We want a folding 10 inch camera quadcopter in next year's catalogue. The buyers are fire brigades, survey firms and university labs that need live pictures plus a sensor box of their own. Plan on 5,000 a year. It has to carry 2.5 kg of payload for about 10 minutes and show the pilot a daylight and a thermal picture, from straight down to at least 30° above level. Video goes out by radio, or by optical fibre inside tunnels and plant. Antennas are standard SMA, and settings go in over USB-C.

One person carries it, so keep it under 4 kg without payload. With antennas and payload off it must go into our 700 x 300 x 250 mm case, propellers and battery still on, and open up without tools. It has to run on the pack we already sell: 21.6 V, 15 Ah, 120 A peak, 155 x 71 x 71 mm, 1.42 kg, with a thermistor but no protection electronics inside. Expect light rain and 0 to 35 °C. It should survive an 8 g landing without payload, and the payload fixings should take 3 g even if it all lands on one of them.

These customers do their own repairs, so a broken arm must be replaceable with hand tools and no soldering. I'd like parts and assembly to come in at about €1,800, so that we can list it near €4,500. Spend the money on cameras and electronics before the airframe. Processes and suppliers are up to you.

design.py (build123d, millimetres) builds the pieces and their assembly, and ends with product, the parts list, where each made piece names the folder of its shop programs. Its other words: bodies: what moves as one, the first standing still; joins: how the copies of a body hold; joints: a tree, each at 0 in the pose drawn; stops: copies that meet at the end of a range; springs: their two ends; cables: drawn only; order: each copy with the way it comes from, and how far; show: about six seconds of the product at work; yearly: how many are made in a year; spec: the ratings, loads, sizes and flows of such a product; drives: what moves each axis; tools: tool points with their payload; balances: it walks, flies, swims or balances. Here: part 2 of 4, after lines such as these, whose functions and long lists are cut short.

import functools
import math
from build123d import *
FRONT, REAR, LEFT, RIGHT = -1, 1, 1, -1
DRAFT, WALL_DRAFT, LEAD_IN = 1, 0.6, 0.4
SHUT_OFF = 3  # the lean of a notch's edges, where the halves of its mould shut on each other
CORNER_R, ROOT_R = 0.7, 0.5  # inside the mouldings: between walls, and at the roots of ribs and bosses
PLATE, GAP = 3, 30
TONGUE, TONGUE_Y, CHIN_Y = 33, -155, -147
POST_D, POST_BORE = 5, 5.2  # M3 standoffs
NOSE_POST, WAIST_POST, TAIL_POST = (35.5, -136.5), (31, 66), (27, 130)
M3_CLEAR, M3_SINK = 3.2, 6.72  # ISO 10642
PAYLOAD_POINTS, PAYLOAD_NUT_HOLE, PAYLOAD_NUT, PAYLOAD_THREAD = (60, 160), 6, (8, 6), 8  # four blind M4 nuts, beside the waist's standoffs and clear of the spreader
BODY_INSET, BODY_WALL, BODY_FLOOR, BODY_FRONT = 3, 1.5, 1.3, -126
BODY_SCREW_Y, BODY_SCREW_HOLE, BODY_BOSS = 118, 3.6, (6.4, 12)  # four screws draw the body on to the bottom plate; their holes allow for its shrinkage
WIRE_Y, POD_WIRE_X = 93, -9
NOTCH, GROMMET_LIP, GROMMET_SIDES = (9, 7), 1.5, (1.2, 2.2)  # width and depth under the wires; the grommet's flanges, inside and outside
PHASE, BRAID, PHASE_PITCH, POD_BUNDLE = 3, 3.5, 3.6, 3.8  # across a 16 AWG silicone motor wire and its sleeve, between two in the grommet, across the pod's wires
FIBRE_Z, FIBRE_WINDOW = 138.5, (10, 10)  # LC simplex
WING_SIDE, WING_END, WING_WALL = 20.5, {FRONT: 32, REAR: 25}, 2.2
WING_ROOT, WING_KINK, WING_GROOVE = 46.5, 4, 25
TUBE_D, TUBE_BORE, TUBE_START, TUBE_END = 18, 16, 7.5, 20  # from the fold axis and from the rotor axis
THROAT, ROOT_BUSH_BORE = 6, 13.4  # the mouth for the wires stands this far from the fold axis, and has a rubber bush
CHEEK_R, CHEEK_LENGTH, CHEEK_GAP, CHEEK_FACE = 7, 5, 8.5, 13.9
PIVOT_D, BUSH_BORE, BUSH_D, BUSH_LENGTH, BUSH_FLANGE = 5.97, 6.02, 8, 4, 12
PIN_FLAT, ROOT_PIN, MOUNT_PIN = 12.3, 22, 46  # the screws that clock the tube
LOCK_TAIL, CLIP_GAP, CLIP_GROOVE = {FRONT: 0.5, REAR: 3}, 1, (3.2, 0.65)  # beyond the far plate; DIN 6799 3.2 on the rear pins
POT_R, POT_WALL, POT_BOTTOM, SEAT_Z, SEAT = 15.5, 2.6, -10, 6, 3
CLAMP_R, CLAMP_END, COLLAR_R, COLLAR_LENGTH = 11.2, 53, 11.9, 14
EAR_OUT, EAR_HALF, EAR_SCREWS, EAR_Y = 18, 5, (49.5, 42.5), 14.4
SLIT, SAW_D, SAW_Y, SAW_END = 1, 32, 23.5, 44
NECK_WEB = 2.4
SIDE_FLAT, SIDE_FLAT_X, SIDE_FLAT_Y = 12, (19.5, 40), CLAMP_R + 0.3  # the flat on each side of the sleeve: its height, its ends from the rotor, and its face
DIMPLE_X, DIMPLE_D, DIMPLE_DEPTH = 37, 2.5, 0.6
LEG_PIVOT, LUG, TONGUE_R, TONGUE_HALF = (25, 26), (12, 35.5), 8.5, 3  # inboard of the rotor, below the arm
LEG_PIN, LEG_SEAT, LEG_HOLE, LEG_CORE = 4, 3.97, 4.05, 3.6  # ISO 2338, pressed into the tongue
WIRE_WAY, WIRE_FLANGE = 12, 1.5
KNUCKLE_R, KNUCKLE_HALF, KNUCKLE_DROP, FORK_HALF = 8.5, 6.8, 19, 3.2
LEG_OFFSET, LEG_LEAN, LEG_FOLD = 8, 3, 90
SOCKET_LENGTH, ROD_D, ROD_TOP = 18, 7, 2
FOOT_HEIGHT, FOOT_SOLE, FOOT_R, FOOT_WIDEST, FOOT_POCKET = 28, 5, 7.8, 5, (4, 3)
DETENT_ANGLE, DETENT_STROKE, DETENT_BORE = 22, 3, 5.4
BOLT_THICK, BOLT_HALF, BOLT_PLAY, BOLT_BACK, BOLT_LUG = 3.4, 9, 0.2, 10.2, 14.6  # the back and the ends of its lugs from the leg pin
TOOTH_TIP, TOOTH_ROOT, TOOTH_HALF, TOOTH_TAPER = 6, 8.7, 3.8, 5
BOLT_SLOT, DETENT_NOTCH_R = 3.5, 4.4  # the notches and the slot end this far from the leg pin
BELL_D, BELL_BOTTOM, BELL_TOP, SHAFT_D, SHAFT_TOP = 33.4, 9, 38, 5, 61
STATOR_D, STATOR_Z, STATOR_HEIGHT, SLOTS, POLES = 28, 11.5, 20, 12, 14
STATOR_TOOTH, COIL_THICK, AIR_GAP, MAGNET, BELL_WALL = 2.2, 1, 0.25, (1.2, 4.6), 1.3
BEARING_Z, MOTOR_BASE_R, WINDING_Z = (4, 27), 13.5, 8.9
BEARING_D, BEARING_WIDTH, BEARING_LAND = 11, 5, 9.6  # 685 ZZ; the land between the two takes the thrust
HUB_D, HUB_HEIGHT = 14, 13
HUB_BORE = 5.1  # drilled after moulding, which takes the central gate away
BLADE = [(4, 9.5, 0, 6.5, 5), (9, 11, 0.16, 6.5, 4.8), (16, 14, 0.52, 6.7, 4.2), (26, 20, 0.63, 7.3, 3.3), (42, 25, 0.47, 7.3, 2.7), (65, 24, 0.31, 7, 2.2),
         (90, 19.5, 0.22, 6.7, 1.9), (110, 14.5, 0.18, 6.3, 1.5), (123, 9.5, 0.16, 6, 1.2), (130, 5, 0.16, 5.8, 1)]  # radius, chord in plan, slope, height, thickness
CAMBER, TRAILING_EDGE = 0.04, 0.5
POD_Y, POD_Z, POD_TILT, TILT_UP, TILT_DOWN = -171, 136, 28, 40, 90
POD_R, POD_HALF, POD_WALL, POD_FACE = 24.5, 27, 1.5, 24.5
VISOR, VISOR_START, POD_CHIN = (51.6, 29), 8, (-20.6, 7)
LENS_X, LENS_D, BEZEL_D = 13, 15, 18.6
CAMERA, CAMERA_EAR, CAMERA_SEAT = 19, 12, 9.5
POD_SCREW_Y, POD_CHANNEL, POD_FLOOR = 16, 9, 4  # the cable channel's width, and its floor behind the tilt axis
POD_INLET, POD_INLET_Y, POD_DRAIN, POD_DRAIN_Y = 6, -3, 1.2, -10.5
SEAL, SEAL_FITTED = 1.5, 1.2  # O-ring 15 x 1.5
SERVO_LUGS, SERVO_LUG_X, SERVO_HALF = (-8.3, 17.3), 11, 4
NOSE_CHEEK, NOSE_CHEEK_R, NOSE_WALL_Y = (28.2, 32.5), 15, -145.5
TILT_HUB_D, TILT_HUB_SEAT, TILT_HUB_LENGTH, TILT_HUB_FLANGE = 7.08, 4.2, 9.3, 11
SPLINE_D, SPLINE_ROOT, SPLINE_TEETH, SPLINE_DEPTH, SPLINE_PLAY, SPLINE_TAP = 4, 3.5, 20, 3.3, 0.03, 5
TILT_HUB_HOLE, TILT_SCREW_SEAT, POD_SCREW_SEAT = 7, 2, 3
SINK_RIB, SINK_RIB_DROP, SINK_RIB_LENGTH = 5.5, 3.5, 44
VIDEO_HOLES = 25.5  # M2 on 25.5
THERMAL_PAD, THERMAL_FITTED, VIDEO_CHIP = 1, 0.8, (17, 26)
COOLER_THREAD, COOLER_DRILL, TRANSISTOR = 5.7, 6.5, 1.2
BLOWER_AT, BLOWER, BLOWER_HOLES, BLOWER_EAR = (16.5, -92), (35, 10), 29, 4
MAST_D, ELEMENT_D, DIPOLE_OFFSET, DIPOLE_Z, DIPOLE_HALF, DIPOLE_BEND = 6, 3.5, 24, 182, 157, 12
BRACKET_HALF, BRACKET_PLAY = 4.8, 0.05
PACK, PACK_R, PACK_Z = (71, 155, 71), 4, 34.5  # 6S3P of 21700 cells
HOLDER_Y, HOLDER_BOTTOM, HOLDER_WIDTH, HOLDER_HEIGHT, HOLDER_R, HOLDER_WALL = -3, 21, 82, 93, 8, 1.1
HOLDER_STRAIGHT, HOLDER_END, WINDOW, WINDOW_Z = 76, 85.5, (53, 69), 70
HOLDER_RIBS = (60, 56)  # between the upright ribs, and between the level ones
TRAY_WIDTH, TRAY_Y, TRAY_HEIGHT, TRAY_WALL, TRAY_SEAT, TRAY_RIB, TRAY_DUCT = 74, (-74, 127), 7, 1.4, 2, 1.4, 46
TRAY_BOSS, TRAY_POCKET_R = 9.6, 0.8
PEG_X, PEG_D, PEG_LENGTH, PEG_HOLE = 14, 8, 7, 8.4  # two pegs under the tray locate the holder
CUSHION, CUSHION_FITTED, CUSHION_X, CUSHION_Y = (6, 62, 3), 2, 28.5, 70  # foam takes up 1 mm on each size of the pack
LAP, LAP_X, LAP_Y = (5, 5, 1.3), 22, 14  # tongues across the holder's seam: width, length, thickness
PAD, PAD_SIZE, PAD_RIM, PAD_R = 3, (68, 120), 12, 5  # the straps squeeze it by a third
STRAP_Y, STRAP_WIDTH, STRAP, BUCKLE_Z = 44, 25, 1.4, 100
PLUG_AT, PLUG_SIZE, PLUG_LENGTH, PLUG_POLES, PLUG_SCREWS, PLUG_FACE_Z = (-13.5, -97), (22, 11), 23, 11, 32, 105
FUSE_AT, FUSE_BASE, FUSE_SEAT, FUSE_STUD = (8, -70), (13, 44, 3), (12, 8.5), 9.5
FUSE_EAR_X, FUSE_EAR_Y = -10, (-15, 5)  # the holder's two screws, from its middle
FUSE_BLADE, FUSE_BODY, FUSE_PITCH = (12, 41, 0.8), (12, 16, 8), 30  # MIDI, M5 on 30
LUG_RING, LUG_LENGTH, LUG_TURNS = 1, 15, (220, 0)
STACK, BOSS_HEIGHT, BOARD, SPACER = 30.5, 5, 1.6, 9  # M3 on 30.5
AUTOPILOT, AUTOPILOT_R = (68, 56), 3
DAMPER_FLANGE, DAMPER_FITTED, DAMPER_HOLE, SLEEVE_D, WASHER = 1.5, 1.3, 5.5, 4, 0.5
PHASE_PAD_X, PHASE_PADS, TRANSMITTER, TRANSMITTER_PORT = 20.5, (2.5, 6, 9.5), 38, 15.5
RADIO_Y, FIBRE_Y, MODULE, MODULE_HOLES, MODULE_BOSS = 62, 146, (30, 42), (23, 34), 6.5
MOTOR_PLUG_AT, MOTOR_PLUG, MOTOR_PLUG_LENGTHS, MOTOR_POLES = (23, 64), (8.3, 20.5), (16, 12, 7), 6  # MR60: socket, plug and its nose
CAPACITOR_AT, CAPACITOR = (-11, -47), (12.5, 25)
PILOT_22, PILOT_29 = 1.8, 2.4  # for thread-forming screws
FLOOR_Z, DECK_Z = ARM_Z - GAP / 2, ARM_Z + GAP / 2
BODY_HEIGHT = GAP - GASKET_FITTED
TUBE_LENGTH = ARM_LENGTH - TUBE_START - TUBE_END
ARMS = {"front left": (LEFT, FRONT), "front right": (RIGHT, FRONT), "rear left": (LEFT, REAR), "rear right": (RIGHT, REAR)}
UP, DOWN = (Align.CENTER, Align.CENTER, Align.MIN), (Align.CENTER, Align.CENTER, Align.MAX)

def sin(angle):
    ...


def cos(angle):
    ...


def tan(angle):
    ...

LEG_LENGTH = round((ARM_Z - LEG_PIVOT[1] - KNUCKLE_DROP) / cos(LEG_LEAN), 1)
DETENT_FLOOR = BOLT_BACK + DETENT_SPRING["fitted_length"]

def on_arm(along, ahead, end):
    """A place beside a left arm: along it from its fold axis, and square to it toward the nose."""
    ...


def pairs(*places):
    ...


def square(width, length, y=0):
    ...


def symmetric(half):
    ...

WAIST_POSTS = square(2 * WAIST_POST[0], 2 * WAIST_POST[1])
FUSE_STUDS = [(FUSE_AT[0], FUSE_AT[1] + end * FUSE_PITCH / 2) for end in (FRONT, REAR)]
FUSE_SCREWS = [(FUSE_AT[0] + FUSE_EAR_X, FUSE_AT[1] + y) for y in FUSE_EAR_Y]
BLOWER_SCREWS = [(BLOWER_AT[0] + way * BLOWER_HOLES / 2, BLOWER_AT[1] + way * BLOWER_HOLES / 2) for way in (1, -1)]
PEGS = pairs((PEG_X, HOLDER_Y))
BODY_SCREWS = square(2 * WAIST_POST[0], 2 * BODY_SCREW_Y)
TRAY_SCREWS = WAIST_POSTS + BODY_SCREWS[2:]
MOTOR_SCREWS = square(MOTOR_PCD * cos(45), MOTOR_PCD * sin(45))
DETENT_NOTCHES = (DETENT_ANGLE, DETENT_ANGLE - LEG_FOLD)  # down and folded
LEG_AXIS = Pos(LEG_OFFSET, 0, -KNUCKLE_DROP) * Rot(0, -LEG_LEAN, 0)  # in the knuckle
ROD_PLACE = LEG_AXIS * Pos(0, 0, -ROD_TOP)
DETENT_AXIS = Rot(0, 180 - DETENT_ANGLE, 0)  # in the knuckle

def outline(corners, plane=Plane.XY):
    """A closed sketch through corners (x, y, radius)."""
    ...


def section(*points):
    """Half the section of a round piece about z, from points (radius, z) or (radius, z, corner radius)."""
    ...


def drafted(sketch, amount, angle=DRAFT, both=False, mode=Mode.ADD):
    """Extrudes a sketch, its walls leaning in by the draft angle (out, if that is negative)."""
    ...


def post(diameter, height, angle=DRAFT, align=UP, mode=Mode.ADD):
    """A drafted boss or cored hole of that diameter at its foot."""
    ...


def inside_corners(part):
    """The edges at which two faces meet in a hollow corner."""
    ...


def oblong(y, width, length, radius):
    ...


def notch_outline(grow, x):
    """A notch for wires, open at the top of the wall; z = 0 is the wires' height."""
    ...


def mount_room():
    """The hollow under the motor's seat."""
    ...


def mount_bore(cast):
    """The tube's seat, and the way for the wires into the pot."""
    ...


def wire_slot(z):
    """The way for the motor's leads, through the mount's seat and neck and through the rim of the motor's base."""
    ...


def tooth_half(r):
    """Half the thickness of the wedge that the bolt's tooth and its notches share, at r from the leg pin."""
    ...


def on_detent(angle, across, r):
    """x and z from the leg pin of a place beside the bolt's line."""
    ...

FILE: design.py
def notch_corners(angle):
    rows = [(tooth_half(DETENT_NOTCH_R), DETENT_NOTCH_R, 1.3), (tooth_half(TONGUE_R + 0.5), TONGUE_R + 0.5, 0)]
    return [(*on_detent(angle, across, r), radius) for across, r, radius in symmetric(rows)]


def make_motor_mount(cast=False):
    """About the rotor's axis, x outward. As cast, it has no slit, threads, dimple, pivot hole or detent notches."""
    pivot_x, pivot_z, lug_bottom = -LEG_PIVOT[0], -LEG_PIVOT[1], -LEG_PIVOT[1] + KNUCKLE_R + 0.5
    with BuildPart() as mount:
        revolve(section((0, POT_BOTTOM), (POT_R - 0.3, POT_BOTTOM, 0.6), (POT_R, 0), (POT_R - 0.2, SEAT_Z, 0.6), (0, SEAT_Z)), Axis.Z)
        with PolarLocations(POT_R + 1.3, 7, -112.5, 262.5):  # flutes
            post(4, SEAT_Z, -2 * DRAFT, mode=Mode.SUBTRACT)
            post(4, -POT_BOTTOM, -2 * DRAFT, DOWN, Mode.SUBTRACT)
        collar = COLLAR_LENGTH - CLAMP_END
        revolve(outline([(-CLAMP_END, 0, 0), (-CLAMP_END, CLAMP_R - 0.6, 0), (1.3 - CLAMP_END, COLLAR_R, 0.8), (collar, COLLAR_R, 1), (collar + 2, CLAMP_R, 1), (1.5 - TUBE_END, CLAMP_R, 2),
                         (-LUG[0] - 2, SEAT_Z + 2.5, 1), (-LUG[0] - 1.5, 0, 0)]), Axis.X)
        drafted(outline([(0.6 - CLAMP_END, 8, 0), (collar, 8, 0), (collar, EAR_OUT, 2.5), (0.6 - CLAMP_END, EAR_OUT, 2.5)]), EAR_HALF, 2 * DRAFT, both=True)
        drafted(outline(oblong(0, POT_R, 2 * CLAMP_R - 1, 1), Plane.XY.shift_origin((-POT_R, 0))), NECK_WEB / 2, 3 * DRAFT, both=True)  # the web across the neck
        drafted(outline(oblong(0, SIDE_FLAT_X[1] - SIDE_FLAT_X[0], 2 * SIDE_FLAT_Y, 1), Plane.XY.shift_origin((-sum(SIDE_FLAT_X) / 2, 0))), SIDE_FLAT / 2, DRAFT, both=True)
        with Locations((-MOUNT_PIN, 0, TUBE_D / 2)):
            post(6.4, PIN_FLAT - TUBE_D / 2, 3 * DRAFT)
        # the leg's lug with its grooves, the stop and the tongue
        with BuildSketch(mode=Mode.PRIVATE) as plan:
            with Locations((-sum(LUG) / 2, 0)):
                RectangleRounded(LUG[1] - LUG[0], 2 * KNUCKLE_HALF + 0.7, 1)
            with Locations((pivot_x - 0.5, 0)), GridLocations(5.6, 2 * KNUCKLE_HALF, 3, 2):
                RectangleRounded(2.8, 6, 1, mode=Mode.SUBTRACT)
        drafted(plan.sketch, lug_bottom)
        with BuildSketch(Plane.XY.offset(lug_bottom), mode=Mode.PRIVATE) as plan:
            with Locations((-LUG[0] - 2.2, 0)):
                RectangleRounded(3.6, 2 * KNUCKLE_HALF, 0.8)
        drafted(plan.sketch, pivot_z - lug_bottom)
        with BuildPart(mode=Mode.PRIVATE) as tongue:
            with BuildSketch(Plane.XZ):
                with Locations((pivot_x, pivot_z)):
                    Circle(TONGUE_R)
                    heel = [on_detent(DETENT_NOTCHES[1], -across, TONGUE_R + rise) for across, rise in ((2.2, -0.5), (2.8, 0.5), (4, 0.5))]  # the folded leg's stop
                    Polygon((0, 0), (KNUCKLE_R + 1.5, 0), (KNUCKLE_R + 1.5, KNUCKLE_R + 1), (heel[-1][0] - 0.15, KNUCKLE_R + 1), *reversed(heel), align=None)
            extrude(amount=TONGUE_HALF + 1, both=True)
            flanks = symmetric([(TONGUE_HALF - 0.25, pivot_z - TONGUE_R - 1, 0), (TONGUE_HALF + 0.1, lug_bottom + 1, 0)])
            extrude(outline(flanks, Plane.YZ), -CLAMP_END, mode=Mode.INTERSECT)
        add(tongue.part)
        add([mount_room(), mount_bore(cast)], mode=Mode.SUBTRACT)
        with BuildSketch(Plane.XY.offset(SEAT_Z - SEAT - 0.5)):
            Circle(4)
            with Locations(*MOTOR_SCREWS):
                Circle(M3_CLEAR / 2)
        extrude(amount=SEAT + 0.5, mode=Mode.SUBTRACT)
        drafted(wire_slot(SEAT_Z - SEAT - 0.5), CLAMP_R, -DRAFT, mode=Mode.SUBTRACT)
        if not cast:
            with BuildSketch():
                with Locations((-SAW_END - SAW_D / 2, SAW_Y)):
                    SlotCenterToCenter(SAW_D, SAW_D)
            extrude(amount=SLIT / 2, both=True, mode=Mode.SUBTRACT)
            with Locations(*[(-x, EAR_Y) for x in EAR_SCREWS]):
                Cylinder(2.7 / 2, EAR_HALF, align=UP, mode=Mode.SUBTRACT)
                Cylinder(2.5 / 2, EAR_HALF, align=DOWN, mode=Mode.SUBTRACT)
            with Locations((-MOUNT_PIN, 0)):
                Cylinder(2.5 / 2, PIN_FLAT, align=UP, mode=Mode.SUBTRACT)
            with Locations((-DIMPLE_X, -SIDE_FLAT_Y)):
                Cylinder(DIMPLE_D / 2, 2 * DIMPLE_DEPTH, rotation=(90, 0, 0), mode=Mode.SUBTRACT)
            with BuildSketch(Plane.XZ):
                with Locations((pivot_x, pivot_z)):
                    Circle(LEG_SEAT / 2)
                    add([outline(notch_corners(angle)) for angle in DETENT_NOTCHES])
            extrude(amount=TONGUE_HALF + 0.5, both=True, mode=Mode.SUBTRACT)
    return mount.part


def knuckle_fork():
    """The gap between the cheeks and the bore for the detent's spring."""
    with BuildPart() as gap:
        with BuildSketch(Plane(DETENT_AXIS).offset(TONGUE_R + 0.5), mode=Mode.PRIVATE) as plan:
            Rectangle(40, 2 * FORK_HALF)
        drafted(plan.sketch, -60, -WALL_DRAFT)
        with Locations(DETENT_AXIS):
            post(DETENT_BORE, DETENT_FLOOR, WALL_DRAFT)
    return gap.part


def bolt_slot(grow, y=0):
    """The outline of the bolt's slot through the knuckle."""
    rows = [(BOLT_SLOT / 2 + grow, DETENT_NOTCH_R - grow, 0.5 + grow), (BOLT_SLOT / 2 + grow, BOLT_BACK + DETENT_STROKE + grow, grow)]
    return outline([(*on_detent(DETENT_ANGLE, across, r), radius) for across, r, radius in symmetric(rows)], Plane.XZ.offset(y))


def make_detent_bolt():
    """z from the leg pin. Its wedge locks the leg down or folded, and finger and thumb draw its ends back. A lug at each end overlaps the knuckle's side,
    by 1.4 when locked and 4.4 when drawn; it passes the slot only nearer the pin than the tongue lets it go"""
    lug = KNUCKLE_HALF + BOLT_PLAY
    with BuildPart() as bolt:
        extrude(outline(symmetric([(lug, BOLT_BACK, 0.2), (lug, BOLT_LUG, 0.3), (BOLT_HALF, BOLT_LUG, 1.2), (BOLT_HALF, TOOTH_TIP, 1.2)]), Plane.YZ), BOLT_THICK / 2, both=True)
        wedge = [(tooth_half(r), r) for r in (TOOTH_TIP - 1, TOOTH_ROOT + 1)]
        lead_in = [(BOLT_THICK / 2 - 0.2 + run, TOOTH_TIP + 2 * run) for run in (-0.1, 0.3)]
        for side in (LEFT, RIGHT):
            for flank, half in ((wedge, TOOTH_HALF), (lead_in, BOLT_HALF)):
                extrude(outline([*[(side * x, r, 0) for x, r in flank], (side * BOLT_THICK, TOOTH_TIP - 1, 0)], Plane.XZ), half, both=True, mode=Mode.SUBTRACT)
    return bolt.part


def make_leg_rod():
    with BuildPart() as rod:
        Cylinder(ROD_D / 2, LEG_LENGTH - FOOT_SOLE - ROD_TOP, align=DOWN)
    return rod.part


def make_leg_knuckle(moulded=False):
    """About its pin, x outward. It is moulded over the rod, and its pivot is reamed afterwards."""
    heel, toe, shoulder = LEG_OFFSET - 6, LEG_OFFSET + 6, LEG_PIVOT[0] - LUG[0]
    tangent = math.degrees(math.atan2(-KNUCKLE_DROP, heel) - math.acos(KNUCKLE_R / math.hypot(heel, KNUCKLE_DROP)))
    with BuildPart() as knuckle:
        with BuildSketch(Plane.XZ, mode=Mode.PRIVATE) as plan:
            Circle(KNUCKLE_R)
            Polygon((0, 0), (KNUCKLE_R * cos(tangent), KNUCKLE_R * sin(tangent)), (heel, -KNUCKLE_DROP), (toe, -KNUCKLE_DROP), (shoulder, 0), align=None)
        drafted(plan.sketch, KNUCKLE_HALF, both=True)
        with Locations(LEG_AXIS * Pos(0, 0, 1)):
            post(11.6, SOCKET_LENGTH + 1, DRAFT, DOWN)
        for side in (LEFT, RIGHT):
            face, pocket = Plane.XZ.offset(side * KNUCKLE_HALF), [(7.8, -8.2, 0.8), (toe - 2.2, -KNUCKLE_DROP + 1, 0.6), (shoulder - 1.7, -6.8, 0.8)]
            drafted(outline(pocket, Plane.XZ.offset(side * 0.8)), side * KNUCKLE_HALF, -WALL_DRAFT, mode=Mode.SUBTRACT)
            recess = [(*on_detent(DETENT_ANGLE, -3.2, BOLT_BACK + DETENT_STROKE + 1.4), 0.5), (heel + 1, -KNUCKLE_DROP + 1.6, 0.8), (toe - 1.7, -KNUCKLE_DROP + 1.6, 0.8), (shoulder - 1.4, -5, 0.8),
                      (*on_detent(DETENT_ANGLE, BOLT_SLOT / 2 + 1.6, TONGUE_R), 0.8), (*on_detent(DETENT_ANGLE, BOLT_SLOT / 2 + 1.6, BOLT_BACK + DETENT_STROKE + 1.4), 1.5)]
            extrude(outline(recess, face), -side * 2.8, mode=Mode.SUBTRACT)
            with BuildSketch(face):
                Circle(3.8)
            extrude(amount=-side * 0.8, mode=Mode.SUBTRACT)
        Cylinder((LEG_CORE if moulded else LEG_HOLE) / 2, 2 * KNUCKLE_HALF, rotation=(90, 0, 0), mode=Mode.SUBTRACT)
        drafted(bolt_slot(0), KNUCKLE_HALF, -WALL_DRAFT, both=True, mode=Mode.SUBTRACT)
        add([knuckle_fork(), ROD_PLACE * make_leg_rod()], mode=Mode.SUBTRACT)
    return knuckle.part


def make_foot():
    with BuildPart() as foot:
        revolve(section((0, 0), (2.5, 0, 10), (FOOT_R - 0.6, 1.2, 1.5), (FOOT_R, FOOT_WIDEST), (FOOT_R - 0.5, 9, 2), (5.8, 13, 4), (5, FOOT_HEIGHT, 0.8), (0, FOOT_HEIGHT)), Axis.Z)
        with Locations((0, 0, FOOT_HEIGHT)):
            post(ROD_D + 0.45, FOOT_HEIGHT - FOOT_SOLE, 0.5, DOWN, Mode.SUBTRACT)
        with BuildSketch(Plane.XY.offset(FOOT_WIDEST + 1), mode=Mode.PRIVATE) as pockets:
            with PolarLocations(FOOT_R, 4, 45):
                RectangleRounded(*FOOT_POCKET, 0.8)
        drafted(pockets.sketch, FOOT_HEIGHT / 2, -DRAFT, mode=Mode.SUBTRACT)
    return foot.part


def blade_line(radius, chord, slope, height, ahead):
    """The height of a section's cambered middle line; ahead runs from -1 at the trailing edge to 1 at the leading edge."""
    return height + slope * chord / 2 * ahead + CAMBER * chord * (0.5 - ahead ** 2) * min(slope / BLADE[-1][2], 1)


def blade_section(radius, chord, slope, height, thickness, hand):
    """An aerofoil: a round nose, thickest at 0.3 of the chord, running out to a fine trailing edge."""
    points = []
    for t in range(-180, 181, 15):
        half = (thickness - TRAILING_EDGE / 2) / 2 * sin(t) * (0.88 + 0.48 * cos(t)) + TRAILING_EDGE / 2 * sin(t / 2)
        points += [(radius, hand * chord / 2 * cos(t), blade_line(radius, chord, slope, height, cos(t)) + half)]
    return Face(Wire([Edge.make_spline(points, parameters=list(range(len(points)))), Edge.make_line(points[-1], points[0])]))


def propeller(hand):
    """Hand 1 turns anticlockwise seen from above. 10 x 5 inch, on a 5 mm shaft."""
    middle = HUB_HEIGHT / 2
    with BuildPart() as blade:
        loft([blade_section(*row, hand) for row in BLADE])
    with BuildPart() as prop:
        revolve(section((0, 0), (HUB_D / 2 - 0.2, 0), (HUB_D / 2, middle), (HUB_D / 2 - 0.2, HUB_HEIGHT, 0.6), (0, HUB_HEIGHT)), Axis.Z)
        with Locations(Rot(0, 0, 0), Rot(0, 0, 180)):
            add(blade.part)
        Hole(HUB_BORE / 2)
    return prop.part


def make_anticlockwise_propeller():
    return propeller(1)


def make_clockwise_propeller():
    return propeller(-1)


# Camera pod: x across, y up, z along the line of sight


def barrel(inset):
    half, radius = POD_HALF - inset, POD_R - inset
    with BuildPart() as drum:
        revolve(outline(symmetric([(half, 0, 0), (half, BUSH_FLANGE / 2, 0), (half - 1.5, radius, 4.5 - inset)])), Axis.X)
    return drum.part


@functools.cache
def pod_front(inset):
    """The front shell's skin, with its visor and the step across its chin. With an inset, the room inside it."""
    with BuildPart() as skin:
        add(barrel(inset))
        split(bisect_by=Plane.XY)
        with BuildSketch(Plane.XY.offset(VISOR_START), mode=Mode.PRIVATE) as plan:
            SlotOverall(VISOR[0] - 2 * inset, VISOR[1] - 2 * inset)
        drafted(plan.sketch, POD_FACE - VISOR_START - inset, 4)
        step = [(POD_CHIN[0] + inset, POD_CHIN[1] - inset, 0), (POD_CHIN[0] + 0.4 + inset, POD_R - 6, 0), (-POD_R - 1, POD_R - 6, 0), (-POD_R - 1, POD_CHIN[1] - inset, 0)]
        extrude(outline(step, Plane.YZ), POD_HALF, both=True, mode=Mode.SUBTRACT)
    return skin.part


@functools.cache
def pod_rear(inset):
    with BuildPart() as skin:
        add(barrel(inset))
        split(bisect_by=Plane.XY, keep=Keep.BOTTOM)
    return skin.part


POD_SCREWS = [(0, POD_SCREW_Y), (0, -POD_SCREW_Y)]
CAMERA_SCREWS = square(2 * LENS_X, 2 * CAMERA_EAR)
SERVO_SCREWS = [(SERVO_LUG_X, y) for y in SERVO_LUGS]


def pod_seats():
    """The seats of the two bushes, half in each shell."""
    with BuildPart() as seats, GridLocations(2 * POD_HALF, 1, 2, 1):
        Cylinder(BUSH_D / 2, 2 * BUSH_LENGTH, rotation=(0, 90, 0))
    return seats.part


def make_pod_front_shell():
    with BuildPart() as shell:
        add(pod_front(0))
        add(pod_front(POD_WALL), mode=Mode.SUBTRACT)
        with BuildPart(mode=Mode.PRIVATE) as bosses:
            with Locations(*POD_SCREWS):
                post(4.6, POD_FACE, -WALL_DRAFT)
            with Locations(*[(x, y, CAMERA_SEAT) for x, y in CAMERA_SCREWS]):
                post(4.4, POD_FACE, -WALL_DRAFT)
            add(pod_front(POD_WALL / 2), mode=Mode.INTERSECT)
        add(bosses.part)
        with Locations(*POD_SCREWS, *[(x, y, CAMERA_SEAT) for x, y in CAMERA_SCREWS]):
            Cylinder(PILOT_22 / 2, 7.5, align=UP, mode=Mode.SUBTRACT)
        with BuildSketch(Plane.XY.offset(POD_FACE)):  # the lip round the face
            SlotOverall(VISOR[0] - 2.3, VISOR[1] - 2.3)
            SlotOverall(VISOR[0] - 4.9, VISOR[1] - 4.9, mode=Mode.SUBTRACT)
        extrude(amount=0.6)
        with Locations(*[(side * LENS_X, 0, POD_FACE) for side in (LEFT, RIGHT)]):
            post(BEZEL_D, 1.2, 20)
            Cylinder(LENS_D / 2 + 0.1, 2 * POD_WALL, mode=Mode.SUBTRACT)
        with Locations((0, POD_DRAIN_Y, POD_FACE)):  # drains the pod when it looks down
            Cylinder(POD_DRAIN / 2, 2 * POD_WALL, mode=Mode.SUBTRACT)
        add(pod_seats(), mode=Mode.SUBTRACT)
    return shell.part


def pod_channel(grow):
    """A channel across the pod's back, closed to the inside and open at both ends: the wires swing in it, and rain runs out."""
    with BuildPart() as channel:
        with BuildSketch(Plane.XY.offset(grow - POD_FLOOR), mode=Mode.PRIVATE) as plan:
            with Locations((POD_WIRE_X, 0)):
                Rectangle(POD_CHANNEL + 2 * grow, 2 * POD_R + 2)
        drafted(plan.sketch, -POD_R, -DRAFT)
        fillet(channel.edges().group_by(Axis.Z)[-1].filter_by(Axis.Y), CORNER_R + grow)
    return channel.part


def pod_wells():
    """The wells for the heads of the two screws that close the pod."""
    with BuildPart() as wells:
        with Locations(*[(x, y, -POD_SCREW_SEAT) for x, y in POD_SCREWS]):
            post(4.5, POD_R, -WALL_DRAFT, DOWN)
    return wells.part


def make_pod_rear_shell():
    with BuildPart() as shell:
        add(pod_rear(0))
        add(pod_rear(POD_WALL) - pod_channel(POD_WALL), mode=Mode.SUBTRACT)
        with BuildPart(mode=Mode.PRIVATE) as bosses:
            with Locations(*POD_SCREWS):
                post(7, POD_R, -WALL_DRAFT, DOWN)
            with Locations(*[(x, y, -SERVO_HALF) for x, y in SERVO_SCREWS]):
                post(4.4, POD_R, -WALL_DRAFT, DOWN)
            add(pod_rear(POD_WALL / 2), mode=Mode.INTERSECT)
        add(bosses.part)
        fillet(inside_corners(shell.part), CORNER_R)
        with Locations(*[(x, y, -SERVO_HALF) for x, y in SERVO_SCREWS]):
            Cylinder(PILOT_22 / 2, 6.5, align=DOWN, mode=Mode.SUBTRACT)
        with Locations(*POD_SCREWS):
            Cylinder(1.2, POD_SCREW_SEAT, align=DOWN, mode=Mode.SUBTRACT)
        add([pod_wells(), pod_channel(0)], mode=Mode.SUBTRACT)
        with Locations((POD_WIRE_X, POD_INLET_Y, -POD_FLOOR)):
            Cylinder(POD_INLET / 2, POD_WALL, align=UP, mode=Mode.SUBTRACT)
        with Locations((0, POD_WALL / 2 - POD_R, 0)):  # drains it when it looks ahead
            Box(2 * POD_DRAIN, 2 * POD_WALL, POD_DRAIN, align=DOWN, mode=Mode.SUBTRACT)
        add(pod_seats(), mode=Mode.SUBTRACT)
    return shell.part


def make_nose_bracket():
    """z = 0 is the height of the tilt axis."""
    (inner, outer), top, bottom, tip = NOSE_CHEEK, DECK_Z - POD_Z, FLOOR_Z - POD_Z, POD_Y - NOSE_CHEEK_R - 3
    wing, back = (WING_ROOT - 0.3, on_arm(WING_KINK, WING_SIDE, FRONT)[1] - 0.3), NOSE_WALL_Y + WING_WALL
    plan = symmetric([(inner, NOSE_WALL_Y, 1), (inner, tip, 0), (outer, tip, 0), (outer, NOSE_WALL_Y - 0.3, 3), (*wing, 0.6), (wing[0] - 1.6, wing[1] + 1.6, 0.6), (outer - 0.6, back, 1)])
    with BuildPart() as bracket:
        drafted(outline(plan), top, WALL_DRAFT, both=True)
        with Locations(*pairs(NOSE_POST)):
            post(8.4, top, WALL_DRAFT)
            post(8.4, top, WALL_DRAFT, DOWN)
            post(POST_BORE, top, -WALL_DRAFT, mode=Mode.SUBTRACT)
            post(POST_BORE, top, -WALL_DRAFT, DOWN, Mode.SUBTRACT)
        with BuildSketch(Plane.YZ):
            with Locations((POD_Y, 0)):
                Circle(NOSE_CHEEK_R)
            Polygon((POD_Y, -NOSE_CHEEK_R), (TONGUE_Y, -NOSE_CHEEK_R), (CHIN_Y - 1, bottom), (BODY_FRONT, bottom), (BODY_FRONT, top), (TONGUE_Y - 2, top),
                    (POD_Y - NOSE_CHEEK_R * sin(15), NOSE_CHEEK_R * cos(15)), align=None)
        extrude(amount=WING_ROOT, both=True, mode=Mode.INTERSECT)
        notch = [(POD_WIRE_X - 5, 0, 0), (POD_WIRE_X + 5, 0, 0), (POD_WIRE_X + 5.5, top, 0), (POD_WIRE_X - 5.5, top, 0)]
        extrude(outline(notch, Plane.XZ.offset(-back)), WING_WALL, mode=Mode.SUBTRACT)
        with Locations((0, POD_Y, 0)):
            Cylinder(TILT_HUB_HOLE / 2, 2 * outer, rotation=(0, 90, 0), mode=Mode.SUBTRACT)
    return bracket.part


def tilt_hub_profile():
    """From the inner end: journal, seat and flange. The knurl raises the seat to 7.3; it is drawn plain"""
    journal, seat, flange = PIVOT_D / 2, TILT_HUB_D / 2, TILT_HUB_FLANGE / 2
    return [(journal - 0.3, -TILT_HUB_LENGTH), (journal, 0.3 - TILT_HUB_LENGTH), (journal, -TILT_HUB_SEAT), (seat - 0.3, -TILT_HUB_SEAT), (seat, 0.5 - TILT_HUB_SEAT), (seat, 0), (flange, 0), (flange, 1)]


def spline_corners(play):
    """The servo's 20 tooth spline."""
    radii = [SPLINE_D / 2 + play, SPLINE_ROOT / 2 + play] * SPLINE_TEETH
    return [(radius * cos(180 * k / SPLINE_TEETH), radius * sin(180 * k / SPLINE_TEETH)) for k, radius in enumerate(radii)]


def make_tilt_hub():
    with BuildPart() as hub:
        revolve(section((0, -TILT_HUB_LENGTH), *tilt_hub_profile(), (0, 1)), Axis.Z)
        with Locations((0, 0, 1)):
            CounterBoreHole(2.2 / 2, 4.2 / 2, 1 + TILT_SCREW_SEAT)
        with BuildSketch(Plane.XY.offset(-TILT_HUB_LENGTH)):
            Polygon(*spline_corners(SPLINE_PLAY), align=None)
        extrude(amount=SPLINE_DEPTH, mode=Mode.SUBTRACT)
    return hub.part


# Dipole bracket: x toward the element, y along the mast


@functools.cache
def dipole_feed(play):
    """The top of the mast, its bent lead and the element, about the element's middle height."""
    with BuildPart() as feed:
        with BuildLine():
            FilletPolyline((0, -DIPOLE_BEND - 3), (0, 0), (DIPOLE_OFFSET, 0), radius=DIPOLE_BEND)
        with BuildSketch(Plane.XZ.offset(DIPOLE_BEND + 3)):
            Circle(1.4 + play)
        sweep()
        with Locations(Pos(0, -DIPOLE_BEND - 2) * Rot(90, 0, 0)):
            Cylinder(MAST_D / 2 + play, 20, align=UP)
        with Locations(Pos(DIPOLE_OFFSET, 0) * Rot(90, 0, 0)):
            Cylinder(ELEMENT_D / 2 + play, 2 * DIPOLE_HALF)
    return feed.part

@functools.cache
def make_bracket_front():
    half, x = BRACKET_HALF, DIPOLE_OFFSET
    corners = [(-half, -21, 1.5), (half, -21, 1.5), (half, -half, DIPOLE_BEND - half), (x - half, -half, 6), (x - half, -17, 2), (x + half, -17, 2),
               (x + half, 15, 2), (x - half, 15, 2), (x - half, half, 5), (-half, half, DIPOLE_BEND + half - 2)]
    with BuildPart() as bracket:
        drafted(outline(corners), 4.4, 2 * DRAFT)
        fillet(bracket.edges().group_by(Axis.Z)[-1], 1.2)
        add(dipole_feed(BRACKET_PLAY), mode=Mode.SUBTRACT)
    return bracket.part


def make_bracket_back():
    with BuildPart() as part:
        add(mirror(make_bracket_front(), Plane.XY, mode=Mode.PRIVATE))
    return part.part


# Battery holder: z from its middle to its end, y up from its middle height


@functools.cache
def holder_skin(inset):
    lean, rise = 2 * HOLDER_STRAIGHT * tan(WALL_DRAFT), WINDOW_Z - HOLDER_BOTTOM - HOLDER_HEIGHT / 2
    width, height = HOLDER_WIDTH - lean, HOLDER_HEIGHT - lean
    rows = [(HOLDER_STRAIGHT, width, height, HOLDER_R, 0, 1), (HOLDER_STRAIGHT + 4, width - 2.4, height - 2, HOLDER_R + 1, 0, 0.9),
            (HOLDER_STRAIGHT + 7.4, width - 12, height - 8.5, 15, rise / 3, 0.5), (HOLDER_END, *WINDOW, WINDOW[0] / 2 - 1, rise, 0.7)]
    with BuildPart() as skin:
        with BuildSketch(mode=Mode.PRIVATE) as plan:
            RectangleRounded(HOLDER_WIDTH - 2 * inset, HOLDER_HEIGHT - 2 * inset, HOLDER_R + lean / 2 - inset)
        drafted(plan.sketch, HOLDER_STRAIGHT, WALL_DRAFT)
        for z, across, high, radius, y, upright in rows:
            with BuildSketch(Plane.XY.offset(z - inset * 1.2 * math.sqrt(1 - upright ** 2))):
                with Locations((0, y)):
                    RectangleRounded(across - 2 * inset * upright, high - 2 * inset * upright, radius - inset * upright)
        loft()
    return skin.part


def holder_window():
    with BuildPart() as window:
        with BuildSketch(Plane.XY.offset(PACK[1] / 2 - 1)):
            with Locations((0, WINDOW_Z - HOLDER_BOTTOM - HOLDER_HEIGHT / 2)):
                RectangleRounded(WINDOW[0] - 1, WINDOW[1] - 1, WINDOW[0] / 2 - 1.5)
        extrude(amount=12, taper=WALL_DRAFT)
    return window.part


def peg_notches():
    """Half of each hole for the tray's pegs."""
    radius = PEG_HOLE / 2
    flank, foot = (radius * cos(SHUT_OFF), radius * sin(SHUT_OFF)), (radius / cos(SHUT_OFF), 0)
    with BuildPart() as notches:
        with BuildSketch(Plane.XZ.offset(-HOLDER_HEIGHT / 2)):
            with BuildLine():
                ThreePointArc(flank, (0, radius), (-flank[0], flank[1]))
                Polyline((-flank[0], flank[1]), (-foot[0], 0), foot, flank)
            make_face()
        notch = extrude(amount=2 * HOLDER_WALL, both=True, mode=Mode.PRIVATE)
        with Locations(*[(x, 0) for x, y in PEGS]):
            add(notch)
    return notches.part


def holder_strip():
    """On a wall whose inner face passes through the origin and looks toward +y. It widens toward the holder's end, and its roots are rounded."""
    (width, _, thickness), sunk = LAP, 0.02
    with BuildPart() as strip:
        for z in (0, HOLDER_END):
            half, wall = width / 2 + z * tan(WALL_DRAFT), z * tan(WALL_DRAFT) - sunk
            add(outline(symmetric([(half + 1, wall - HOLDER_WALL, 0), (half + 1, wall, 0), (half, wall, CORNER_R), (half, wall + thickness, 0)]), Plane.XY.offset(z)))
        loft(ruled=True)
    return strip.part


def holder_tongue():
    """Runs on from a strip, just clear of the other half's wall."""
    width, length, thickness = LAP
    with BuildPart() as tongue:
        drafted(outline(oblong(thickness / 2, width - 0.1, thickness - 0.1, 0)), -length)
    return tongue.part


def make_battery_holder():
    """One of two like halves. The pack lies on the lower ribs, and foam holds it off the others; four strips run on as tongues, which are glued inside the other half."""
    pack_y, rib_start = PACK_Z + PACK[2] / 2 - HOLDER_BOTTOM - HOLDER_HEIGHT / 2, HOLDER_STRAIGHT - 36
    laps = [at for way in (1, -1) for at in (Pos(HOLDER_WIDTH / 2 - HOLDER_WALL, pack_y + way * LAP_Y) * Rot(0, 0, 90), Pos(LAP_X, way * (HOLDER_HEIGHT / 2 - HOLDER_WALL)) * Rot(0, 0, 90 + way * 90))]
    with BuildPart() as holder:
        add(holder_skin(0))
        add([holder_skin(HOLDER_WALL), holder_window()], mode=Mode.SUBTRACT)
        with BuildPart(mode=Mode.PRIVATE) as ribs:
            with BuildSketch(Plane.XY.offset(rib_start), mode=Mode.PRIVATE) as plan:
                with GridLocations(HOLDER_RIBS[0], 1, 2, 1):
                    Rectangle(0.8, HOLDER_HEIGHT)
            drafted(plan.sketch, 48, -0.5)
            with BuildSketch(Plane.XY.offset(rib_start), mode=Mode.PRIVATE) as plan:
                with Locations((0, pack_y)), GridLocations((HOLDER_WIDTH + HOLDER_RIBS[0]) / 2, HOLDER_RIBS[1], 2, 2):
                    Rectangle((HOLDER_WIDTH - HOLDER_RIBS[0]) / 2, 0.8)
            drafted(plan.sketch, 48, -0.5)
            floor = pack_y - PACK[2] / 2 + (CUSHION_FITTED + PACK_R) * tan(WALL_DRAFT)
            pocket = symmetric([(PACK[0] / 2 + CUSHION_FITTED, y, 0) for y in (floor, pack_y + PACK[2] / 2 + CUSHION_FITTED)])
            with BuildPart(mode=Mode.SUBTRACT) as room:
                drafted(outline(pocket, Plane.XY.offset(PACK[1] / 2 + CUSHION_FITTED)), -PACK[1] / 2, -WALL_DRAFT)
                fillet(room.edges().group_by(Axis.Z)[-1], PACK_R - 1)
            add(holder_skin(HOLDER_WALL / 2), mode=Mode.INTERSECT)
        add(ribs.part)
        fillet(inside_corners(holder.part).filter_by_position(Axis.Z, rib_start + 1, HOLDER_END), ROOT_R)
        with BuildPart(mode=Mode.PRIVATE) as strips:
            with Locations(*laps):
                add(holder_strip())
            add(holder_skin(HOLDER_WALL / 2), mode=Mode.INTERSECT)
            with Locations(*laps):
                add(holder_tongue())
        add(strips.part)
        add(peg_notches(), mode=Mode.SUBTRACT)
    return holder.part


def tray_channels():
    """Where the straps pass between tray and plate."""
    with BuildPart() as channels:
        with BuildSketch(Plane.YZ), Locations((0, TRAY_HEIGHT)), GridLocations(2 * STRAP_Y, 1, 2, 1):
            RectangleRounded(STRAP_WIDTH + 4, 2 * (STRAP + 0.3), STRAP + 0.1)
        extrude(amount=TRAY_WIDTH / 2 + 1, both=True)
    return channels.part


def tray_wells():
    with BuildPart() as wells:
        with Locations(*TRAY_SCREWS):
            post(6.6, TRAY_HEIGHT - TRAY_SEAT)
    return wells.part


def tray_outline(inset, z=0):
    return outline(oblong(sum(TRAY_Y) / 2, TRAY_WIDTH - 2 * inset, TRAY_Y[1] - TRAY_Y[0] - 2 * inset, 7 - inset), Plane.XY.offset(z))


def duct_corners(grow):
    """From the blower's outlet, widening to the coolers, and out at the rear."""
    mouth, half, front, rear = BLOWER_AT[0] - BLOWER[0] / 2 - grow, TRAY_DUCT / 2 + grow, TRAY_Y[0] - 1, TRAY_Y[1] + 1
    return [(half, front, 0), (half, rear, 0), (-half, rear, 0), (-half, -STRAP_Y - STRAP_WIDTH / 2 - 2 - 0.7 * grow, 4 + grow), (mouth, front + 4 - 0.7 * grow, 1), (mouth, front, 0)]


@functools.cache
def tray_room():
    """The coolers' duct, a pocket on each side of it, and the hollows of the pegs."""
    with BuildPart() as room:
        with BuildSketch(Plane.XY.offset(TRAY_WALL), mode=Mode.PRIVATE) as plan:
            add(tray_outline(TRAY_WALL))
            add(outline(duct_corners(TRAY_RIB)), mode=Mode.SUBTRACT)
            with Locations(*TRAY_SCREWS):
                Circle(TRAY_BOSS / 2, mode=Mode.SUBTRACT)
            offset(amount=-TRAY_POCKET_R)
            offset(amount=TRAY_POCKET_R)
        drafted(plan.sketch, TRAY_HEIGHT, -DRAFT)
        fillet(room.edges().group_by(Axis.Z)[0], CORNER_R)
        with BuildPart() as duct:
            drafted(outline(duct_corners(0), Plane.XY.offset(TRAY_WALL)), TRAY_HEIGHT, -SHUT_OFF)
            fillet(duct.edges().group_by(Axis.Z)[0] - duct.edges().filter_by(Axis.X), CORNER_R)
        with Locations(*[(x, y, TRAY_WALL) for x, y in PEGS]):
            post(PEG_D - 2 * TRAY_WALL, PEG_LENGTH, 2 * DRAFT, DOWN)
    return room.part


def tray_peg():
    return turned((0, 0), (PEG_D / 2, 0), (PEG_D / 2 - 0.1, 2 - PEG_LENGTH), (PEG_D / 2 - 1, -PEG_LENGTH), (0, -PEG_LENGTH))


def make_battery_tray():
    """Under the bottom plate; the straps run over its ribs"""
    with BuildPart() as tray:
        drafted(tray_outline(0), TRAY_HEIGHT, -DRAFT)
        with Locations(*PEGS):
            add(tray_peg())
        fillet(inside_corners(tray.part), CORNER_R)
        add(tray_room(), mode=Mode.SUBTRACT)
        add(tray_wells(), mode=Mode.SUBTRACT)
        for places, diameter in ((WAIST_POSTS, M3_CLEAR), (BODY_SCREWS[2:], BODY_SCREW_HOLE)):
            with Locations(*places):
                Cylinder(diameter / 2, TRAY_HEIGHT, align=UP, mode=Mode.SUBTRACT)
        add(tray_channels(), mode=Mode.SUBTRACT)
    return tray.part


def make_battery_pad():
    with BuildPart() as pad:
        with BuildSketch():
            RectangleRounded(*PAD_SIZE, PAD_R)
            RectangleRounded(PAD_SIZE[0] - 2 * PAD_RIM, PAD_SIZE[1] - 2 * PAD_RIM, PAD_R, mode=Mode.SUBTRACT)
        extrude(amount=PAD)
    return pad.part


def make_autopilot_board():
    with BuildPart() as board:
        with BuildSketch():
            RectangleRounded(*AUTOPILOT, AUTOPILOT_R)
            with GridLocations(STACK, STACK, 2, 2):
                Circle(DAMPER_HOLE / 2, mode=Mode.SUBTRACT)
        extrude(amount=BOARD)
    return board.part


# Bought parts


def ring(bore, outside, length):
    with BuildPart() as part:
        Cylinder(outside / 2, length, align=UP)
        Hole(bore / 2)
    return part.part


def turned(*points):
    with BuildPart() as part:
        revolve(section(*points), Axis.Z)
    return part.part


def socket_screw(d, length, head, top, key):
    with BuildPart() as screw:
        revolve(section((0, -length), (0.4 * d, -length), (d / 2, 0.12 * d - length), *head, (0, top)), Axis.Z)
        with BuildSketch(Plane.XY.offset(top)):
            RegularPolygon(key / 2, 6, major_radius=False)
        extrude(amount=-0.4 * d, mode=Mode.SUBTRACT)
    return screw.part


def make_countersunk_screw(length):
    return socket_screw(3, length, [(1.5, 1.5 - M3_SINK / 2), (M3_SINK / 2, 0)], 0, 2)


def make_button_screw(d, length):
    radius, height, key = {2.5: (2.35, 1.4, 1.5), 3: (2.85, 1.65, 2)}[d]
    return socket_screw(d, length, [(d / 2, 0), (radius, 0), (radius, 0.25), (0.75 * radius, 0.75 * height, radius / 2), (0.45 * radius, height)], height, key)


def make_cap_screw(d, length):
    radius, key = {2: (1.9, 1.5), 2.5: (2.25, 2), 3: (2.75, 2.5)}[d]
    return socket_screw(d, length, [(d / 2, 0), (radius, 0), (radius, 0.9 * d), (radius - 0.1 * d, d)], d, key)


def make_tapping_screw(d, length):
    radius, height = {2.2: (2.1, 1.8), 2.9: (2.75, 2.4)}[d]
    with BuildPart() as screw:
        revolve(section((0, -length), (0.1 * d, -length), (d / 2, 0.8 * d - length), (d / 2, 0), (radius, 0), (radius, 0.6 * height), (0.66 * radius, height), (0, height)), Axis.Z)
        with Locations((0, 0, height)), PolarLocations(0, 2, 0, 180):
            Box(radius, 0.5, height / 2, align=DOWN, mode=Mode.SUBTRACT)
    return screw.part


def make_nut(insert):
    """M5; with an insert, the lock nut of a propeller."""
    with BuildPart() as nut:
        with BuildSketch():
            RegularPolygon(4, 6, major_radius=False)
        extrude(amount=4.7)
        revolve(section((0, 0), (4, 0), (4.7, 0.55), (4.7, 4.15), (4, 4.7), (0, 4.7)), Axis.Z, mode=Mode.INTERSECT)
        if insert:
            revolve(section((0, 4.7), (3.75, 4.7), (3.75, 5.6), (3.2, 6.2), (0, 6.2)), Axis.Z)
        Hole(5 / 2)
    return nut.part


def make_bush():
    """The flange stands on z = 0; the shank is oversize for an H7 bore."""
    return turned((BUSH_BORE / 2, 1), (BUSH_FLANGE / 2, 1), (BUSH_FLANGE / 2, 0), (BUSH_D / 2 + 0.02, 0), (BUSH_D / 2 + 0.02, 1.4 - BUSH_LENGTH), (BUSH_D / 2 - 0.3, 1 - BUSH_LENGTH), (BUSH_BORE / 2, 1 - BUSH_LENGTH))


def grommet(bore, neck, flange, panel, lip):
    """For a panel that lies on z = 0."""
    return turned((bore / 2, -lip), (flange / 2, -lip, lip / 2), (flange / 2, 0), (neck / 2, 0), (neck / 2, panel), (flange / 2, panel), (flange / 2, panel + lip, lip / 2), (bore / 2, panel + lip))


def slide_grommet(bore, count):
    """x outward from the wall's outer face, z up from the wires. It is slit to its holes, and the gasket runs over its top."""
    inside, outside = GROMMET_SIDES
    with BuildPart() as part:
        extrude(notch_outline(0, 0), -BODY_WALL)
        extrude(notch_outline(GROMMET_LIP, 0), outside)
        extrude(notch_outline(GROMMET_LIP, -BODY_WALL), -inside)
        split(bisect_by=Plane.XY.offset(BODY_HEIGHT - GAP / 2), keep=Keep.BOTTOM)
        with BuildSketch(Plane.YZ), GridLocations(1, PHASE_PITCH, 1, count):
            Circle(bore / 2)
        extrude(amount=BODY_WALL + outside, both=True, mode=Mode.SUBTRACT)
    return part.part


def make_fibre_cap():
    with BuildPart() as cap:
        extrude(outline(oblong(0, FIBRE_WINDOW[0] + 3, FIBRE_WINDOW[1] + 3, 2)), 1.2)
        extrude(outline(oblong(0, FIBRE_WINDOW[0] + 0.1, FIBRE_WINDOW[1] + 0.1, 1)), -2)
        extrude(outline(oblong(0, 7, 2, 0.8)), 6)
    return cap.part


def make_lock_clip():
    """Its mouth opens toward +x."""
    with BuildPart() as clip:
        with BuildSketch():
            Circle(7 / 2)
            Circle(CLIP_GROOVE[0] / 2, mode=Mode.SUBTRACT)
            Rectangle(4, 2.7, align=(Align.MIN, Align.CENTER), mode=Mode.SUBTRACT)
        extrude(amount=0.6)
    return clip.part


def make_wire_bush():
    """Keeps the motor's wires off the mount's edge; the flange lies under z = 0."""
    way = WIRE_WAY / 2
    return turned((way - 1.1, -WIRE_FLANGE, 0.5), (way + 1.5, -WIRE_FLANGE), (way + 1.5, 0), (way + 0.15, 0), (way + 0.1, 3), (way - 0.4, 3.6), (way - 1.1, 3.6))


def make_root_bush():
    """Keeps the motor's wires off the edges of root and tube where they flex; the flange lies under z = 0, and the pivot post keeps it in."""
    bore, neck, flange = ROOT_BUSH_BORE / 2, TUBE_BORE / 2 + 0.15, CHEEK_GAP - 0.3
    return turned((bore, -WIRE_FLANGE, 1.2), (flange, -WIRE_FLANGE), (flange, 0), (neck, 0), (neck, 4.4), (neck - 0.6, 5), (bore, 5))


def make_payload_nut():
    """Blind, so that no rain comes in. Its shoulder lies under z = 0; the knurl on its shank is drawn plain"""
    (body, depth), shank = PAYLOAD_NUT, PAYLOAD_NUT_HOLE / 2 + 0.03
    return turned((0, -depth), (body / 2 - 0.5, -depth), (body / 2, 0.5 - depth), (body / 2, 0), (shank, 0), (shank, PLATE - 0.5), (shank - 0.3, PLATE - 0.1),
                  (2, PLATE - 0.1), (2, PLATE - PAYLOAD_THREAD), (0, PLATE - PAYLOAD_THREAD))


def make_arm_tube():
    with BuildPart() as tube:
        Cylinder(TUBE_D / 2, TUBE_LENGTH, align=UP)
        Hole(TUBE_BORE / 2)
        with Locations((0, 0, ROOT_PIN - TUBE_START), (0, 0, TUBE_LENGTH + TUBE_END - MOUNT_PIN)):
            Cylinder(1.3, TUBE_D, rotation=(0, 90, 0), mode=Mode.SUBTRACT)
    return tube.part


def make_motor_stator():
    """Base, bearing tube and the laminated stack. The leads come down from the winding through a notch in the base's rim."""
    seat, land, lower, upper = BEARING_D / 2, BEARING_LAND / 2, BEARING_Z[0] + BEARING_WIDTH, BEARING_Z[1]
    with BuildPart() as stator:
        revolve(section((seat, 0), (MOTOR_BASE_R, 0), (MOTOR_BASE_R, 2), (7, 2.5), (7, STATOR_Z + STATOR_HEIGHT + 0.5), (seat, STATOR_Z + STATOR_HEIGHT + 0.5),
                        (seat, upper), (land, upper), (land, lower), (seat, lower)), Axis.Z)
        with BuildSketch():
            with PolarLocations(9.8, 4, 45):
                RectangleRounded(7, 6, 1.5)
        extrude(amount=BELL_BOTTOM - 1)
        extrude(wire_slot(0), BELL_BOTTOM, mode=Mode.SUBTRACT)
        with BuildSketch(Plane.XY.offset(STATOR_Z)):
            Circle(STATOR_D / 2)
            Circle(STATOR_D / 2 - 1, mode=Mode.SUBTRACT)
            with PolarLocations(STATOR_D / 2, SLOTS, 180 / SLOTS):
                Rectangle(3, 1.6, mode=Mode.SUBTRACT)
            with PolarLocations(10, SLOTS):
                Rectangle(6.8, STATOR_TOOTH)
        extrude(amount=STATOR_HEIGHT)
        with Locations(*MOTOR_SCREWS):
            Cylinder(1.5, 6.5, align=UP, mode=Mode.SUBTRACT)
    return stator.part


def make_motor_winding():
    """A coil on each tooth, and the ring that joins them."""
    with BuildPart() as winding:
        with BuildSketch(Plane.YZ.offset(8.2)):
            with Locations((0, STATOR_Z + STATOR_HEIGHT / 2)):
                RectangleRounded(STATOR_TOOTH + 2 * COIL_THICK, STATOR_HEIGHT + 3.6, 1.8)
                Rectangle(STATOR_TOOTH, STATOR_HEIGHT, mode=Mode.SUBTRACT)
        coil = extrude(amount=4.6, mode=Mode.PRIVATE)
        with PolarLocations(0, SLOTS):
            add(coil)
        revolve(section((8.6, WINDING_Z), (10.6, WINDING_Z), (10.6, STATOR_Z - 1.2), (8.6, STATOR_Z - 1.2)), Axis.Z)
    return winding.part


def make_motor_rotor():
    """Bell, magnets and the shaft with its retaining collar."""
    bell, shaft, inside = BELL_D / 2, SHAFT_D / 2, BELL_D / 2 - BELL_WALL
    with BuildPart() as rotor:
        revolve(section((0, 2.5), (3.4, 2.5), (3.4, BEARING_Z[0]), (shaft, BEARING_Z[0]), (shaft, BEARING_Z[1] + BEARING_WIDTH), (3.4, BEARING_Z[1] + BEARING_WIDTH), (3.4, BELL_TOP - 3.5), (inside, BELL_TOP - 3.5),
                        (inside, BELL_BOTTOM), (bell - 0.4, BELL_BOTTOM), (bell, BELL_BOTTOM + 0.6), (bell, BELL_TOP - 2), (bell - 1.4, BELL_TOP - 0.8), (HUB_D / 2 + 1, BELL_TOP - 0.6), (HUB_D / 2, BELL_TOP),
                        (shaft, BELL_TOP), (shaft, SHAFT_TOP - 0.6), (shaft - 0.6, SHAFT_TOP), (0, SHAFT_TOP)), Axis.Z)
        with BuildSketch(Plane.XY.offset(STATOR_Z)):
            with PolarLocations(STATOR_D / 2 + AIR_GAP + MAGNET[0] / 2, POLES):
                Rectangle(*MAGNET)
        extrude(amount=STATOR_HEIGHT)
        with BuildSketch(Plane.XY.offset(BELL_TOP)):
            with PolarLocations(11.5, 6):
                RectangleRounded(5.6, 7.4, 2)
        extrude(amount=-3.5, mode=Mode.SUBTRACT)
    return rotor.part


def make_camera():
    with BuildPart() as camera:
        with BuildSketch(Plane.XY.offset(CAMERA_SEAT - 2)):
            RectangleRounded(CAMERA, CAMERA, 2)
        extrude(amount=9)
        with BuildSketch(Plane.XY.offset(CAMERA_SEAT)):
            SlotCenterToCenter(2 * CAMERA_EAR, 4.8, rotation=90)
            with GridLocations(1, 2 * CAMERA_EAR, 1, 2):
                Circle(1.2, mode=Mode.SUBTRACT)
        extrude(amount=-1.5)
        shoulder, rim = POD_FACE - POD_WALL - SEAL_FITTED, POD_FACE + 1.5
        revolve(section((0, 15), (9, 15), (9, shoulder), (LENS_D / 2, shoulder), (LENS_D / 2, rim), (6.6, rim), (5.6, POD_FACE), (5.6, POD_FACE - 2), (0, POD_FACE - 2)), Axis.Z)
    return camera.part


def make_lens():
    with BuildPart() as lens:
        with Locations((0, 0, POD_FACE - 9.6)):
            Sphere(11)
        with Locations((0, 0, POD_FACE - 2)):
            Cylinder(5.6, 4, align=UP, mode=Mode.INTERSECT)
    return lens.part


def make_lens_seal():
    with BuildPart() as seal:
        Torus((LENS_D + SEAL) / 2, SEAL / 2)
    return seal.part


SPLINE_END = NOSE_CHEEK[1] - TILT_HUB_LENGTH + SPLINE_DEPTH


def make_servo_case():
    with BuildPart() as case:
        with BuildSketch(Plane.YZ.offset(5.5)):
            with Locations((sum(SERVO_LUGS) / 2, 0)):
                RectangleRounded(20, 2 * SERVO_HALF, 1)
        extrude(amount=17)
        with BuildSketch(Plane.XY.offset(-SERVO_HALF)):
            with Locations((SERVO_LUG_X, sum(SERVO_LUGS) / 2)):
                SlotCenterToCenter(SERVO_LUGS[1] - SERVO_LUGS[0], 4.8, rotation=90)
            with Locations(*SERVO_SCREWS):
                Circle(1.2, mode=Mode.SUBTRACT)
        extrude(amount=1.2)
        with BuildSketch(Plane.YZ.offset(18)):
            Circle(SPLINE_D / 2 + 0.03)
        extrude(amount=5, mode=Mode.SUBTRACT)
    return case.part


def make_servo_output():
    with BuildPart() as output:
        revolve(section((0, 18), (SPLINE_D / 2, 18), (SPLINE_D / 2, SPLINE_END - SPLINE_DEPTH), (0, SPLINE_END - SPLINE_DEPTH)), Axis.Z)
        with BuildSketch(Plane.XY.offset(SPLINE_END)):
            Polygon(*spline_corners(0), align=None)
        extrude(amount=-SPLINE_DEPTH)
        with Locations((0, 0, SPLINE_END)):
            Hole(2 / 2, SPLINE_TAP)
    return output.part


def module(size, holes, hole_d, blocks):
    """A bought board with its larger parts as blocks (x, y, width, length, height); a negative height hangs below."""
    with BuildPart() as unit:
        with BuildSketch():
            RectangleRounded(*size, 2.5)
            with GridLocations(*holes, 2, 2):
                Circle(hole_d / 2, mode=Mode.SUBTRACT)
        extrude(amount=BOARD)
        for x, y, width, length, height in blocks:
            with Locations((x, y, BOARD if height > 0 else 0)):
                Box(width, length, abs(height), align=UP if height > 0 else DOWN)
    return unit.part


def make_speed_controller():
    transistors = [(side * 8, y, 5, 5.6, -TRANSISTOR) for side in (LEFT, RIGHT) for y in (-16, -9.6, -3.2, 3.2, 9.6, 16)]
    pads = [(side * PHASE_PAD_X, end * y, 4, 2.6, 0.3) for side, end in ARMS.values() for y in PHASE_PADS] + [(side * PLUG_POLES / 2, -20, 7, 6, 0.3) for side in (LEFT, RIGHT)]
    pads += [(CAPACITOR_AT[0] + side * 2.5, -21.5, 3, 2.6, 0.3) for side in (LEFT, RIGHT)]
    return module((46, 46), (STACK, STACK), M3_CLEAR, [(0, 0, 22, 28, 3), (0, 20.5, 11, 5, 3), *transistors, *pads])


def make_video_processor():
    return module((36, 36), (VIDEO_HOLES, VIDEO_HOLES), 2.2, [(0, 0, *VIDEO_CHIP, SINK_RIB_DROP - THERMAL_FITTED), (0, 0, 18, 16, -1.5), (0, -15.5, 14, 5, -3.5)])


def make_video_transmitter():
    """Its power stage lies underneath; above are its shield, its socket and its coaxial connector."""
    return module((TRANSMITTER, TRANSMITTER), (STACK, STACK), M3_CLEAR, [(0, 0, *VIDEO_CHIP, -TRANSISTOR), (0, 0, 20, 20, 2), (-TRANSMITTER_PORT, 0, 5, 11, 4), (0, -TRANSMITTER_PORT, 3, 3, 3)])


def flat_pad(width, length, thickness):
    with BuildPart() as pad:
        Box(width, length, thickness, align=UP)
    return pad.part


def make_radio():
    return module(MODULE, MODULE_HOLES, 2.4, [(0, 0, 22, 22, 3), (0, -18.5, 9, 5, 4), (-5, 18, 3, 3, 3), (5, 18, 3, 3, 3)])


def make_fibre_interface():
    return module(MODULE, MODULE_HOLES, 2.4, [(0, 8, 13, 26, 8.5), (0, -10, 10, 7, 1.5), (0, -18.5, 9, 5, 4)])


def make_capacitor():
    radius, half = CAPACITOR[0] / 2, CAPACITOR[1] / 2
    return turned((0, -half), (radius, -half, 0.8), (radius, half, 0.8), (0, half))


def make_fuse():
    """The blade lies on z = 0."""
    with BuildPart() as fuse:
        with BuildSketch():
            RectangleRounded(*FUSE_BLADE[:2], 2)
            with GridLocations(1, FUSE_PITCH, 1, 2):
                Circle(5.3 / 2, mode=Mode.SUBTRACT)
        extrude(amount=FUSE_BLADE[2])
        Box(*FUSE_BODY)
    return fuse.part


def make_fuse_holder():
    """z = 0 is the body's underside. Each stud has a steel seat, so that no plastic lies in the clamp."""
    with BuildPart() as holder:
        with Locations((*FUSE_AT, BODY_FLOOR)):
            Box(*FUSE_BASE, align=UP)
        with Locations(*[(x, y, BODY_FLOOR) for x, y in FUSE_STUDS]):
            Cylinder(FUSE_SEAT[0] / 2, FUSE_SEAT[1] - BODY_FLOOR, align=UP)
            Cylinder(5 / 2, FUSE_SEAT[1] + FUSE_STUD - BODY_FLOOR, align=UP)
        edge = -FUSE_EAR_X - FUSE_BASE[0] / 2
        ear = [(-2.6, MODULE_BOSS, 0), (edge - 0.8, MODULE_BOSS, 0), (edge - 0.8, BODY_FLOOR, 0), (edge + 0.3, BODY_FLOOR, 0), (edge + 0.3, MODULE_BOSS + BOARD, 0), (-2.6, MODULE_BOSS + BOARD, 0)]
        for at in FUSE_SCREWS:
            extrude(Pos(at) * outline(ear, Plane.XZ), 2.6, both=True)
        with Locations(*FUSE_SCREWS):
            Hole(1.2)
    return holder.part


def make_blower():
    """z = 0 is its back. It draws from below and blows toward +y; its wheel is left out"""
    (side, height), ears = BLOWER, [(x - BLOWER_AT[0], y - BLOWER_AT[1]) for x, y in BLOWER_SCREWS]
    with BuildPart() as blower:
        extrude(outline(oblong(0, side, side, 2.5)), -height)
        with BuildSketch(Plane.XY.offset(-1)):
            Circle(side / 2 - 2)
            with Locations((2 - side / 2, 0)):
                Rectangle(TRAY_DUCT / 2 - 1, side / 2, align=(Align.MIN, Align.MIN))
        extrude(amount=2.4 - height, mode=Mode.SUBTRACT)
        with Locations((0, 0, -height)):
            Cylinder(12, 2, align=UP, mode=Mode.SUBTRACT)
        Cylinder(7, height - 1, align=DOWN)
        with Locations(*[(x, y, -BLOWER_EAR) for x, y in ears]):
            Box(6, 6, height, align=DOWN, mode=Mode.SUBTRACT)
            Hole(1.2)
    return blower.part


def motor_plug_outline(inset):
    """One end is round, which keys it."""
    x, y = (size / 2 - inset for size in MOTOR_PLUG)
    return outline(symmetric([(x, -y, 0.5), (x, y, 0.5 if inset == 0 else x - 0.2)]))


def make_motor_socket():
    """z = 0 is its mouth."""
    length, _, nose = MOTOR_PLUG_LENGTHS
    with BuildPart() as socket:
        extrude(motor_plug_outline(0), -length)
        extrude(motor_plug_outline(0.9), -nose, mode=Mode.SUBTRACT)
        with GridLocations(1, MOTOR_POLES, 1, 3), Locations((0, 0, -nose)):
            Cylinder(3.5 / 2 + 0.02, nose - 1, align=UP)
    return socket.part


def make_motor_plug():
    _, length, nose = MOTOR_PLUG_LENGTHS
    with BuildPart() as plug:
        extrude(motor_plug_outline(0), length)
        extrude(motor_plug_outline(1), -nose)
        with GridLocations(1, MOTOR_POLES, 1, 3):
            Cylinder(3.5 / 2, nose, align=DOWN, mode=Mode.SUBTRACT)
    return plug.part


def make_cable_lug():
    """M5 ring, with the barrel toward +y."""
    with BuildPart() as lug:
        with BuildSketch():
            Circle(4.75)
            Rectangle(5, LUG_LENGTH, align=(Align.CENTER, Align.MIN))
            Circle(5.3 / 2, mode=Mode.SUBTRACT)
        extrude(amount=LUG_RING)
        with Locations((0, LUG_LENGTH, 3)):
            Cylinder(2.8, LUG_LENGTH / 2, rotation=(90, 0, 0), align=UP)
    return lug.part
